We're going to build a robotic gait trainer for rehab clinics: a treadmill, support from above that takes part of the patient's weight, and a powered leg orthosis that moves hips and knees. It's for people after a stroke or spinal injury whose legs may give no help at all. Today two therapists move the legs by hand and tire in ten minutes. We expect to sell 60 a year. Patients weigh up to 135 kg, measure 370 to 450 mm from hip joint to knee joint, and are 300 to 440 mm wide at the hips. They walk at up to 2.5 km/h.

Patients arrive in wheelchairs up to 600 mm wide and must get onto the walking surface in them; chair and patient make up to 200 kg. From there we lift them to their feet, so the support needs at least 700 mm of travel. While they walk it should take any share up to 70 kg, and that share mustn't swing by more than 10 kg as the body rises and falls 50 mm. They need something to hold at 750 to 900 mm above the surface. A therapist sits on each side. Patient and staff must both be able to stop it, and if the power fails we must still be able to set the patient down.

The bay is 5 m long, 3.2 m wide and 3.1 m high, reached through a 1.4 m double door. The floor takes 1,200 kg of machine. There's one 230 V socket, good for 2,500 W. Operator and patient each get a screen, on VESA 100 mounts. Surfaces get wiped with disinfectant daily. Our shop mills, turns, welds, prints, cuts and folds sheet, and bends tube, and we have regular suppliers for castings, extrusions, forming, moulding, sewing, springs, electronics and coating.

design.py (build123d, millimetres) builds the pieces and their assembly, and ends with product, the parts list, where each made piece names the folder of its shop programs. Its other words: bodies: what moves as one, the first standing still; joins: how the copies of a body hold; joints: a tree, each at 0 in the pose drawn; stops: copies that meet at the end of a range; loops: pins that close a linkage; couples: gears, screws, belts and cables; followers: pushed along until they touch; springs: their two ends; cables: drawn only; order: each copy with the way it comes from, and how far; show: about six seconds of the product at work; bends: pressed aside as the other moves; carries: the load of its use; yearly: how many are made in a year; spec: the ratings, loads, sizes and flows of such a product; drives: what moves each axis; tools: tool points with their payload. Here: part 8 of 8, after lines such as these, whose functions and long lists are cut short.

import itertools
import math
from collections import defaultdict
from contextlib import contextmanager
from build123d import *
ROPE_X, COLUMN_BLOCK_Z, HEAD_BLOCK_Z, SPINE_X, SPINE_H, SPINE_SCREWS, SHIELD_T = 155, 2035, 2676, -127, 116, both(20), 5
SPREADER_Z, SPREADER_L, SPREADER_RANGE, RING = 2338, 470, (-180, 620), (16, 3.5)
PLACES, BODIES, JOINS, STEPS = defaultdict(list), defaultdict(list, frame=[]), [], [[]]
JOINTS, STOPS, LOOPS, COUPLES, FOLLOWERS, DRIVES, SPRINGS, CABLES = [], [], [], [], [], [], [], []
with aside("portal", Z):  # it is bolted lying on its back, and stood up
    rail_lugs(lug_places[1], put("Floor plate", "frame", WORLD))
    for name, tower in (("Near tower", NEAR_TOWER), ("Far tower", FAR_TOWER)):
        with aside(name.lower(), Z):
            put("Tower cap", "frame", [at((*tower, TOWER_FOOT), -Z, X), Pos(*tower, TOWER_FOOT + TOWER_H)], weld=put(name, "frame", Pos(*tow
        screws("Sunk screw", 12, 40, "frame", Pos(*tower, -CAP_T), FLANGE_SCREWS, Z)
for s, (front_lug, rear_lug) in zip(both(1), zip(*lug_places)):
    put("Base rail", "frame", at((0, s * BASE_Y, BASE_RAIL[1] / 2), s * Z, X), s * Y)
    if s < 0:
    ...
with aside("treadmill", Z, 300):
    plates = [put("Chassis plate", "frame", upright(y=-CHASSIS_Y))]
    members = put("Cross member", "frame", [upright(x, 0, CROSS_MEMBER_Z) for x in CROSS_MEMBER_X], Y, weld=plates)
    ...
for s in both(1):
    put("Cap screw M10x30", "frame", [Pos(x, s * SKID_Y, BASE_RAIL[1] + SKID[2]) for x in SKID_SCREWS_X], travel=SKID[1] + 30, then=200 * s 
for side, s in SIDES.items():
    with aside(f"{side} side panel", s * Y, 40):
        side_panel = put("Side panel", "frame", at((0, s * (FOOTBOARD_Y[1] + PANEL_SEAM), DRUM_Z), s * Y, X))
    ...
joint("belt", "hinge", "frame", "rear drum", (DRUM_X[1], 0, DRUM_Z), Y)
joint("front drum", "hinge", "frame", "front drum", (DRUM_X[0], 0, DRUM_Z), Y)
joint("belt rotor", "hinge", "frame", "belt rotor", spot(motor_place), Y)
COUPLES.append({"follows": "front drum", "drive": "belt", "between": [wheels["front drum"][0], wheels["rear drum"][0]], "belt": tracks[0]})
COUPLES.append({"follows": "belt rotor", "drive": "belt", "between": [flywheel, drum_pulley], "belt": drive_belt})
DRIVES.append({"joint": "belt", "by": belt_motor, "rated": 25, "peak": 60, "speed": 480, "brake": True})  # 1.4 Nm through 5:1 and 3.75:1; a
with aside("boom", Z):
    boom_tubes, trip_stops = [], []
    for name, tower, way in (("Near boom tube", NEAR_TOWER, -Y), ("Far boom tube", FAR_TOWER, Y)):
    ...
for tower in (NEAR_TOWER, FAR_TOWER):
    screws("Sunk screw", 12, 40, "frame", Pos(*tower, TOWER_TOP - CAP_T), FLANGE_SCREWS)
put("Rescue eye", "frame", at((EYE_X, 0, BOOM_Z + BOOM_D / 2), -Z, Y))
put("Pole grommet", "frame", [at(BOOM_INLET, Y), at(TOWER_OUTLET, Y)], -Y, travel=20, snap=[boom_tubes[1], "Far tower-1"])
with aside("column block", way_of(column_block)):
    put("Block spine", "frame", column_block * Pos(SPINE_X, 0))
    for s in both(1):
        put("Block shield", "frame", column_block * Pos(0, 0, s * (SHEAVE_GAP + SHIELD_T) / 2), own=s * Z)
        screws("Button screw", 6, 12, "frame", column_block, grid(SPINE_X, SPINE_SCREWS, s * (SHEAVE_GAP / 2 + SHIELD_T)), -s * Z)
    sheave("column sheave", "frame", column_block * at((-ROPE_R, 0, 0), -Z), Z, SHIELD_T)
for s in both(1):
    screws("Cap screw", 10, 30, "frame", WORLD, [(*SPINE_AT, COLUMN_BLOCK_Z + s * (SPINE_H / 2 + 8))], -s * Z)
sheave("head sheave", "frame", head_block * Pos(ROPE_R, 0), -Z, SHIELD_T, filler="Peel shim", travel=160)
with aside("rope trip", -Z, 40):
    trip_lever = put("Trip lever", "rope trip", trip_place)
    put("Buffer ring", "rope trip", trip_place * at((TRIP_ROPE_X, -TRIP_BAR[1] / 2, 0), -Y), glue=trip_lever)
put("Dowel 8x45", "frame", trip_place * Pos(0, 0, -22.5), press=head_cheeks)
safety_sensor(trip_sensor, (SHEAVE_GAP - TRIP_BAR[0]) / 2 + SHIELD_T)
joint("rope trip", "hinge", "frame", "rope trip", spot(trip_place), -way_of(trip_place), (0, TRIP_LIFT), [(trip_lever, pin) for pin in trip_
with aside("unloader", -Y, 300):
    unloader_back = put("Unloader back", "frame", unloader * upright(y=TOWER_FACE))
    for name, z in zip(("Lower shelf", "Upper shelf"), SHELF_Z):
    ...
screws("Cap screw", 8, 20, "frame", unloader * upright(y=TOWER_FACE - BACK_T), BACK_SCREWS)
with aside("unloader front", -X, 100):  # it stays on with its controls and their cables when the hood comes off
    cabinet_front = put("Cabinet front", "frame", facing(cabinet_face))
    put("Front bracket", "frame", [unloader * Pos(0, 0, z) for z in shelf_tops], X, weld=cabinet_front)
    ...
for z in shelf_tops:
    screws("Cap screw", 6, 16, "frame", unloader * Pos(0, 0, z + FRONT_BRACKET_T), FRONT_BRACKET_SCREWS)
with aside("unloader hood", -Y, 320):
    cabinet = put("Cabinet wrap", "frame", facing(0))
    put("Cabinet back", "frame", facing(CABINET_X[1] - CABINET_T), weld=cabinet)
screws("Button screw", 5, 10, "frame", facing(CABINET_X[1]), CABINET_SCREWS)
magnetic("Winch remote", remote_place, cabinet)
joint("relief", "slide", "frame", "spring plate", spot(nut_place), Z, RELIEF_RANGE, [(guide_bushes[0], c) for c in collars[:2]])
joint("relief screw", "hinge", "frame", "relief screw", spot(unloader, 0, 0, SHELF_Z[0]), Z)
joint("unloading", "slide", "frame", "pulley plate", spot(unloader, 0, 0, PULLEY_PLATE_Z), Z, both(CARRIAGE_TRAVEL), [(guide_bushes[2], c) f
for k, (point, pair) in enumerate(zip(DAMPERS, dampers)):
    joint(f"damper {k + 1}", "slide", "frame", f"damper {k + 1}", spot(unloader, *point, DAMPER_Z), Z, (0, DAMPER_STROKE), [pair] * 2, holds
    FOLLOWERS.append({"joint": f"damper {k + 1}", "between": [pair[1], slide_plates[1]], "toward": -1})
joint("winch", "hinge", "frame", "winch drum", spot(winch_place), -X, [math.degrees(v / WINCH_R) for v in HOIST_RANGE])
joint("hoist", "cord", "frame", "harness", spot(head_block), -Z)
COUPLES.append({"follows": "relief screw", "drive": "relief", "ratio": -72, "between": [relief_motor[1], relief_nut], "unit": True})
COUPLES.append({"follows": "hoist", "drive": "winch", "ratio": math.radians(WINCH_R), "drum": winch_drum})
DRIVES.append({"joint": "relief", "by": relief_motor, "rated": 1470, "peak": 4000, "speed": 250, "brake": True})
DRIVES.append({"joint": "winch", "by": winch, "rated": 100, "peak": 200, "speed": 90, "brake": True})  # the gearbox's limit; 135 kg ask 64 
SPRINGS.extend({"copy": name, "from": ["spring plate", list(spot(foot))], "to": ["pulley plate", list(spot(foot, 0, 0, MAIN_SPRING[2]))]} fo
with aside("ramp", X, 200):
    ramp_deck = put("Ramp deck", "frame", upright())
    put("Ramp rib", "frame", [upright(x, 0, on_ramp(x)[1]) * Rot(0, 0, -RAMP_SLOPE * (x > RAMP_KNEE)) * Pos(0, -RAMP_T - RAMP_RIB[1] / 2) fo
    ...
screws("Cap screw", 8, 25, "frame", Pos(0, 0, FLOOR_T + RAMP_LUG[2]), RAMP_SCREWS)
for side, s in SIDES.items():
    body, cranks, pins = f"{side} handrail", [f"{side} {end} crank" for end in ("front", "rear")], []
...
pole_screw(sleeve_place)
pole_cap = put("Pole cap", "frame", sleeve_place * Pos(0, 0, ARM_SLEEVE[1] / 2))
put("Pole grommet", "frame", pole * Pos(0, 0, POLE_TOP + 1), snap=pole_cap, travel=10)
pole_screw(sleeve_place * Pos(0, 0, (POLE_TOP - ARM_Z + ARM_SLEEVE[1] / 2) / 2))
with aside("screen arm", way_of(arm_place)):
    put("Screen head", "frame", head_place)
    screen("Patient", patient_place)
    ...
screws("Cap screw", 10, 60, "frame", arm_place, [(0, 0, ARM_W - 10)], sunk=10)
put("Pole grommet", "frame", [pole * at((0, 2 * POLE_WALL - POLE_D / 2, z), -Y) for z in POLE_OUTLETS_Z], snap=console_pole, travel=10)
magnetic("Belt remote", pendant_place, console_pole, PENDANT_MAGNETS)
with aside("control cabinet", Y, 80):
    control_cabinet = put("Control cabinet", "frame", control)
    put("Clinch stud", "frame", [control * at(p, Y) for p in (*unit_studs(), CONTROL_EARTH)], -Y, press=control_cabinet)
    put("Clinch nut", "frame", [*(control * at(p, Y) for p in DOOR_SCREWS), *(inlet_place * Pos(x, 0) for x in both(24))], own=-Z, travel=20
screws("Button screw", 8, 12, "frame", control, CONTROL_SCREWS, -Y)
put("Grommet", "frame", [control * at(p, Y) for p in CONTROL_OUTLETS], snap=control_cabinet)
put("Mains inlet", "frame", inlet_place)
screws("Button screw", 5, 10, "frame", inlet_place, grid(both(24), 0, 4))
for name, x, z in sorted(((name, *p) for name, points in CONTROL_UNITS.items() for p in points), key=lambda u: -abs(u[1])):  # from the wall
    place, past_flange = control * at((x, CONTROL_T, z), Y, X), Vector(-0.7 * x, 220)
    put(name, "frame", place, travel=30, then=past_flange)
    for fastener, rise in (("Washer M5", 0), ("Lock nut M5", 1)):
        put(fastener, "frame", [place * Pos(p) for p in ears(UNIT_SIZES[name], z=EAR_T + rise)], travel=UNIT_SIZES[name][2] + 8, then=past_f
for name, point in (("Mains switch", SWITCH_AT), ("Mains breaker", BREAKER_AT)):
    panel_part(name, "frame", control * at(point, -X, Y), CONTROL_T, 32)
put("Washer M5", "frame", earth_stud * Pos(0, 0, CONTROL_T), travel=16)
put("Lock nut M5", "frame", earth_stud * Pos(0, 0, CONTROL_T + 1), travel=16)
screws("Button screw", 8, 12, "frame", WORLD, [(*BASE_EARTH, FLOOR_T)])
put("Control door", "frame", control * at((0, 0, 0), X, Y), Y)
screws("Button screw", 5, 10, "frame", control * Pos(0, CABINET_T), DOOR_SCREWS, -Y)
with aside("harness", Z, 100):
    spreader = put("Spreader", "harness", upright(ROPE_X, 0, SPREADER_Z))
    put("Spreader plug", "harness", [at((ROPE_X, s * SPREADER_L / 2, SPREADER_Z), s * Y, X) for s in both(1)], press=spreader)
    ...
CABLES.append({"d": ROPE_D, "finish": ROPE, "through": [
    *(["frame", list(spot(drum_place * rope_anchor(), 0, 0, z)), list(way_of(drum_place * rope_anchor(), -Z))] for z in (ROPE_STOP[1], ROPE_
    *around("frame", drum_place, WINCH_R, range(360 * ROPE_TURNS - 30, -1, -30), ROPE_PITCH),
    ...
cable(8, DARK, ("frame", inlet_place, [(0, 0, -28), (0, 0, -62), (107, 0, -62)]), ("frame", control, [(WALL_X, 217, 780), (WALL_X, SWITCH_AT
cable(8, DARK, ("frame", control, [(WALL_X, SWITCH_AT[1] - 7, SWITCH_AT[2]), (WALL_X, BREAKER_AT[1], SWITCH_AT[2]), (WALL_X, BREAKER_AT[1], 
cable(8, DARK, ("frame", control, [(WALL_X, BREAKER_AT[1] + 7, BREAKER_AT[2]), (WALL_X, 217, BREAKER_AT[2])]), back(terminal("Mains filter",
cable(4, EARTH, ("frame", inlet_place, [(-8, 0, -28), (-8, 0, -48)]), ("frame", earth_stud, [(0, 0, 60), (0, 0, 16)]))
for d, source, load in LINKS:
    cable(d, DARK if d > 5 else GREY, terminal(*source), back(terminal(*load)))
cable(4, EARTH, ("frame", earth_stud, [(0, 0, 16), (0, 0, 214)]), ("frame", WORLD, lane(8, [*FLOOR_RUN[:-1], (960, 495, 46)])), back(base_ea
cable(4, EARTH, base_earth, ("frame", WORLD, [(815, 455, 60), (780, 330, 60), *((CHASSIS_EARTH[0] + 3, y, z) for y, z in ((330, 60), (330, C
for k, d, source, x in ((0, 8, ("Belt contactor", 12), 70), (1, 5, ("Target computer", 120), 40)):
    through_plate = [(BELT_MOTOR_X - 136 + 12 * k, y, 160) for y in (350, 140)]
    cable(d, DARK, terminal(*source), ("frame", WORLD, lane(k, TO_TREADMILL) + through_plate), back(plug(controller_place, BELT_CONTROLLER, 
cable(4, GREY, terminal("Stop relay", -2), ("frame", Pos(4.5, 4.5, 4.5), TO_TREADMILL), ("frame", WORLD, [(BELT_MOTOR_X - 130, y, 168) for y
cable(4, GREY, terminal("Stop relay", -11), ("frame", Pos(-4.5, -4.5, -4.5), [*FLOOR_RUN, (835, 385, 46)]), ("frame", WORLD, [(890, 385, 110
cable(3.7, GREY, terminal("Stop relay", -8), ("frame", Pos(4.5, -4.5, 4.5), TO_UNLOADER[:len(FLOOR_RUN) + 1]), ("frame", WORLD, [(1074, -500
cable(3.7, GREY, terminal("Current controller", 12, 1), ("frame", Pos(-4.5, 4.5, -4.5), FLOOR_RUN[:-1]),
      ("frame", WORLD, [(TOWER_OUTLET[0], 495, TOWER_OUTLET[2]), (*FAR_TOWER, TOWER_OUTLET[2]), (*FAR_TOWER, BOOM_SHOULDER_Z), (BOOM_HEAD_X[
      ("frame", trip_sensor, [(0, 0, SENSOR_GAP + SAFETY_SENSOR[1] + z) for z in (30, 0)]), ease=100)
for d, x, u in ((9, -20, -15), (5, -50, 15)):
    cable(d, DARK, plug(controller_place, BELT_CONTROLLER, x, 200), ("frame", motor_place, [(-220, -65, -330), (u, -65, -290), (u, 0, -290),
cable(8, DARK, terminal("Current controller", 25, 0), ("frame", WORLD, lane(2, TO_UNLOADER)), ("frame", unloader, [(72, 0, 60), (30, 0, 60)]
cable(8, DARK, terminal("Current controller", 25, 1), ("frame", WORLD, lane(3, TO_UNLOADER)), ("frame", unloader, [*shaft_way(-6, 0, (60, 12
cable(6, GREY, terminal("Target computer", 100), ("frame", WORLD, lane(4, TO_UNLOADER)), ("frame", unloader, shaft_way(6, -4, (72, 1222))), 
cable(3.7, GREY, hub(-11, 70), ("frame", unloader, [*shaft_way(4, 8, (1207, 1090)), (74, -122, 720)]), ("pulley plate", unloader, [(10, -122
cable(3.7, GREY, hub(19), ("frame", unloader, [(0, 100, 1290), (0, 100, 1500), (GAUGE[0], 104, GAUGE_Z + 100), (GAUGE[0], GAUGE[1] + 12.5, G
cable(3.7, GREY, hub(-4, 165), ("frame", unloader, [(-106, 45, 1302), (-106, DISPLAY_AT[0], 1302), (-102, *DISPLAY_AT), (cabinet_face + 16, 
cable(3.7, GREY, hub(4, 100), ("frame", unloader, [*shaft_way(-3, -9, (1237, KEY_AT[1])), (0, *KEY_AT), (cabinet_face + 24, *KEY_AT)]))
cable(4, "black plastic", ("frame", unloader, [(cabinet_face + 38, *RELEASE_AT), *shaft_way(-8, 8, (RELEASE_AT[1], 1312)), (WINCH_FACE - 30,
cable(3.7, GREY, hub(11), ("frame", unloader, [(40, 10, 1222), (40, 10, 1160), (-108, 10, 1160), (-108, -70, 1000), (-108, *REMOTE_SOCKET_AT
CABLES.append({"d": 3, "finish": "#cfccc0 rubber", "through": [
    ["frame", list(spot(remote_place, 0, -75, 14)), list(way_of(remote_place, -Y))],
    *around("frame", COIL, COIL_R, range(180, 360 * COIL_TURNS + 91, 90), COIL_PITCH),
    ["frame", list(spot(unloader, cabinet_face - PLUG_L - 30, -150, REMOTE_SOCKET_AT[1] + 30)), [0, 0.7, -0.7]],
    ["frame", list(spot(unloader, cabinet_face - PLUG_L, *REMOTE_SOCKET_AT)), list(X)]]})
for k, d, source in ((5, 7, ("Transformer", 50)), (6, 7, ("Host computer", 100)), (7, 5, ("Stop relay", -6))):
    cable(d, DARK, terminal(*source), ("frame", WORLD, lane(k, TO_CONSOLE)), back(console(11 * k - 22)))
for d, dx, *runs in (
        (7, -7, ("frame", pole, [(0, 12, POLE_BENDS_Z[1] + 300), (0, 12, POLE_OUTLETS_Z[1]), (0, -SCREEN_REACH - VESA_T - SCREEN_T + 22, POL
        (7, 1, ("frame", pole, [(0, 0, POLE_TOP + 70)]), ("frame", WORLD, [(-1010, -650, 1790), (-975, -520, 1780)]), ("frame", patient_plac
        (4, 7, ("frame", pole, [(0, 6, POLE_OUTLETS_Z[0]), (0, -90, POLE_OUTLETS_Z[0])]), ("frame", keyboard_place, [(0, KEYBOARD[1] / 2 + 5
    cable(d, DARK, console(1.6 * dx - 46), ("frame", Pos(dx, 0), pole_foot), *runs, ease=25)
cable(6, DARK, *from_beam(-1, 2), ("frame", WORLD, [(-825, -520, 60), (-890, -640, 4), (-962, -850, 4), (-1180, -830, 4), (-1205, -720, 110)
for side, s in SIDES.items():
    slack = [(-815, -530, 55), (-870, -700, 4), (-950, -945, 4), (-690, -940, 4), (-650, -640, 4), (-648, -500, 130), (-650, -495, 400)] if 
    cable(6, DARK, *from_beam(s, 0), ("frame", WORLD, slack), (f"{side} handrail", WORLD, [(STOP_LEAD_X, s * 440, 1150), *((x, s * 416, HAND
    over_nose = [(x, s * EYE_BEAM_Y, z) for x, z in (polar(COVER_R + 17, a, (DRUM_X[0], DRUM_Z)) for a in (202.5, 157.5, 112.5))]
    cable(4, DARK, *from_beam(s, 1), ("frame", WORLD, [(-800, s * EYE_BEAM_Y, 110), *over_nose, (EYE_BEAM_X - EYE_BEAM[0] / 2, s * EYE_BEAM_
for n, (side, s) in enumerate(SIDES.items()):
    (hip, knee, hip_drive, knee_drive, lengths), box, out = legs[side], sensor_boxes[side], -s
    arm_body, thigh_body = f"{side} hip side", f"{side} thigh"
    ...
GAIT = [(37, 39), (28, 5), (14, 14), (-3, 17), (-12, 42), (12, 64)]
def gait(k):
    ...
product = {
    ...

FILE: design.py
    "bodies": dict(BODIES),
    "joins": JOINS,
    "joints": JOINTS,
    "stops": STOPS,
    "loops": LOOPS,
    "couples": COUPLES,
    "followers": FOLLOWERS,
    "drives": DRIVES,
    "springs": SPRINGS,
    "bends": [["Hip belt-1", f"Leg buckle-{k}"] for k in (1, 2)],
    # Rails
    #   230 V 16 A: inlet, with its earth lead to the cabinet's stud and on to base frame and treadmill; main switch and breaker in the cabinet's wall; filter; isolation transformer
    #   230 V 11 A from the transformer: belt controller by the belt contactor, 24 V supply, both computers, both screens by the console terminals
    #   24 V 80 A (160 A peak) from the supply to the fuse block, in single cores of 16 mm2: by 2 A to the stop relay; by 80 A through two contactors in series to the drive bus
    #   drive bus: by 25 A and 2 x 2.5 mm2 to each of the six current controllers; the shunt regulator takes what they feed back, 91 W from the winch
    #   24 V 1 A from the target computer's ports: sensor boards and unloader hub, which each make 5 V 0.1 A for their sensors
    # Loads, with driver or input, and cable
    #   hip and knee motors, 6 A (34 A peak), and their encoders: current controllers 3 to 6; 10 mm hybrid over the gate to each sensor box, 7 mm hybrid from its plugs to each drive
    #   relief motor with brake and encoder, 20 A: current controller 1 and its brake output; 8 mm hybrid along the floor
    #   winch motor with brake and travel switches, 15 A: current controller 2 and its brake output; 8 mm hybrid along the floor
    #   belt motor with brake, 2 A, and its encoder: belt controller; 9 and 5 mm; the controller's serial line to the target computer, 5 mm
    #   force sensors and potentiometers of hips and knees: sensor boards, and on to the target computer; screened cores of the same hybrid cables
    #   load pin, position gauge, relief display, lowering button, winch remote: unloader hub; 3.7 mm; 6 mm to the target computer
    #   stop buttons and light barriers, in series at the console terminals, the safety edge and the gate latch's sensor: stop relay; 6, 5, 4 and 3.7 mm
    #   rope trip's sensor: limit input of current controller 2, which then only pays out; 3.7 mm inside the far column
    #   the stop relay drops both 24 V contactors at once; 0.5 s later, when the belt has braked, it drops the belt contactor and, by its own 4 mm lead, the belt controller's safe torque off
    #   for the gate latch it leaves the 24 V contactors in, and drops the safe torque off of current controllers 3 to 6, by a 4 mm chain, and then the belt
    #   screens, keyboard, belt remote: console terminals; 7, 4 and 6 mm; 7 mm to the host computer
    "cables": CABLES,
    "order": STEPS[0],
    "tools": [{"on": spreader, "at": [ROPE_X, 0, SPREADER_Z], "payload_kg": 135}],
    "show": [{"move": {"winch": -200, "relief": 100}, "seconds": 0.8}, {"move": {"winch": 0, "relief": -60}, "seconds": 0.8}, *(gait(k + 1) for k in range(2 * len(GAIT)))],
    "carries": [{"on": [spreader], "newtons": 1350}, {"on": ["Ramp mat-1"], "newtons": 2000}, {"on": ["Seat cushion-1"], "newtons": 1000}],
    "spec": {"size": [None, None, 2763], "grams": 1050000, "volts": 230, "watts": 2500, "mates": [["VESA plate-1", "VESA 100"]]},
}
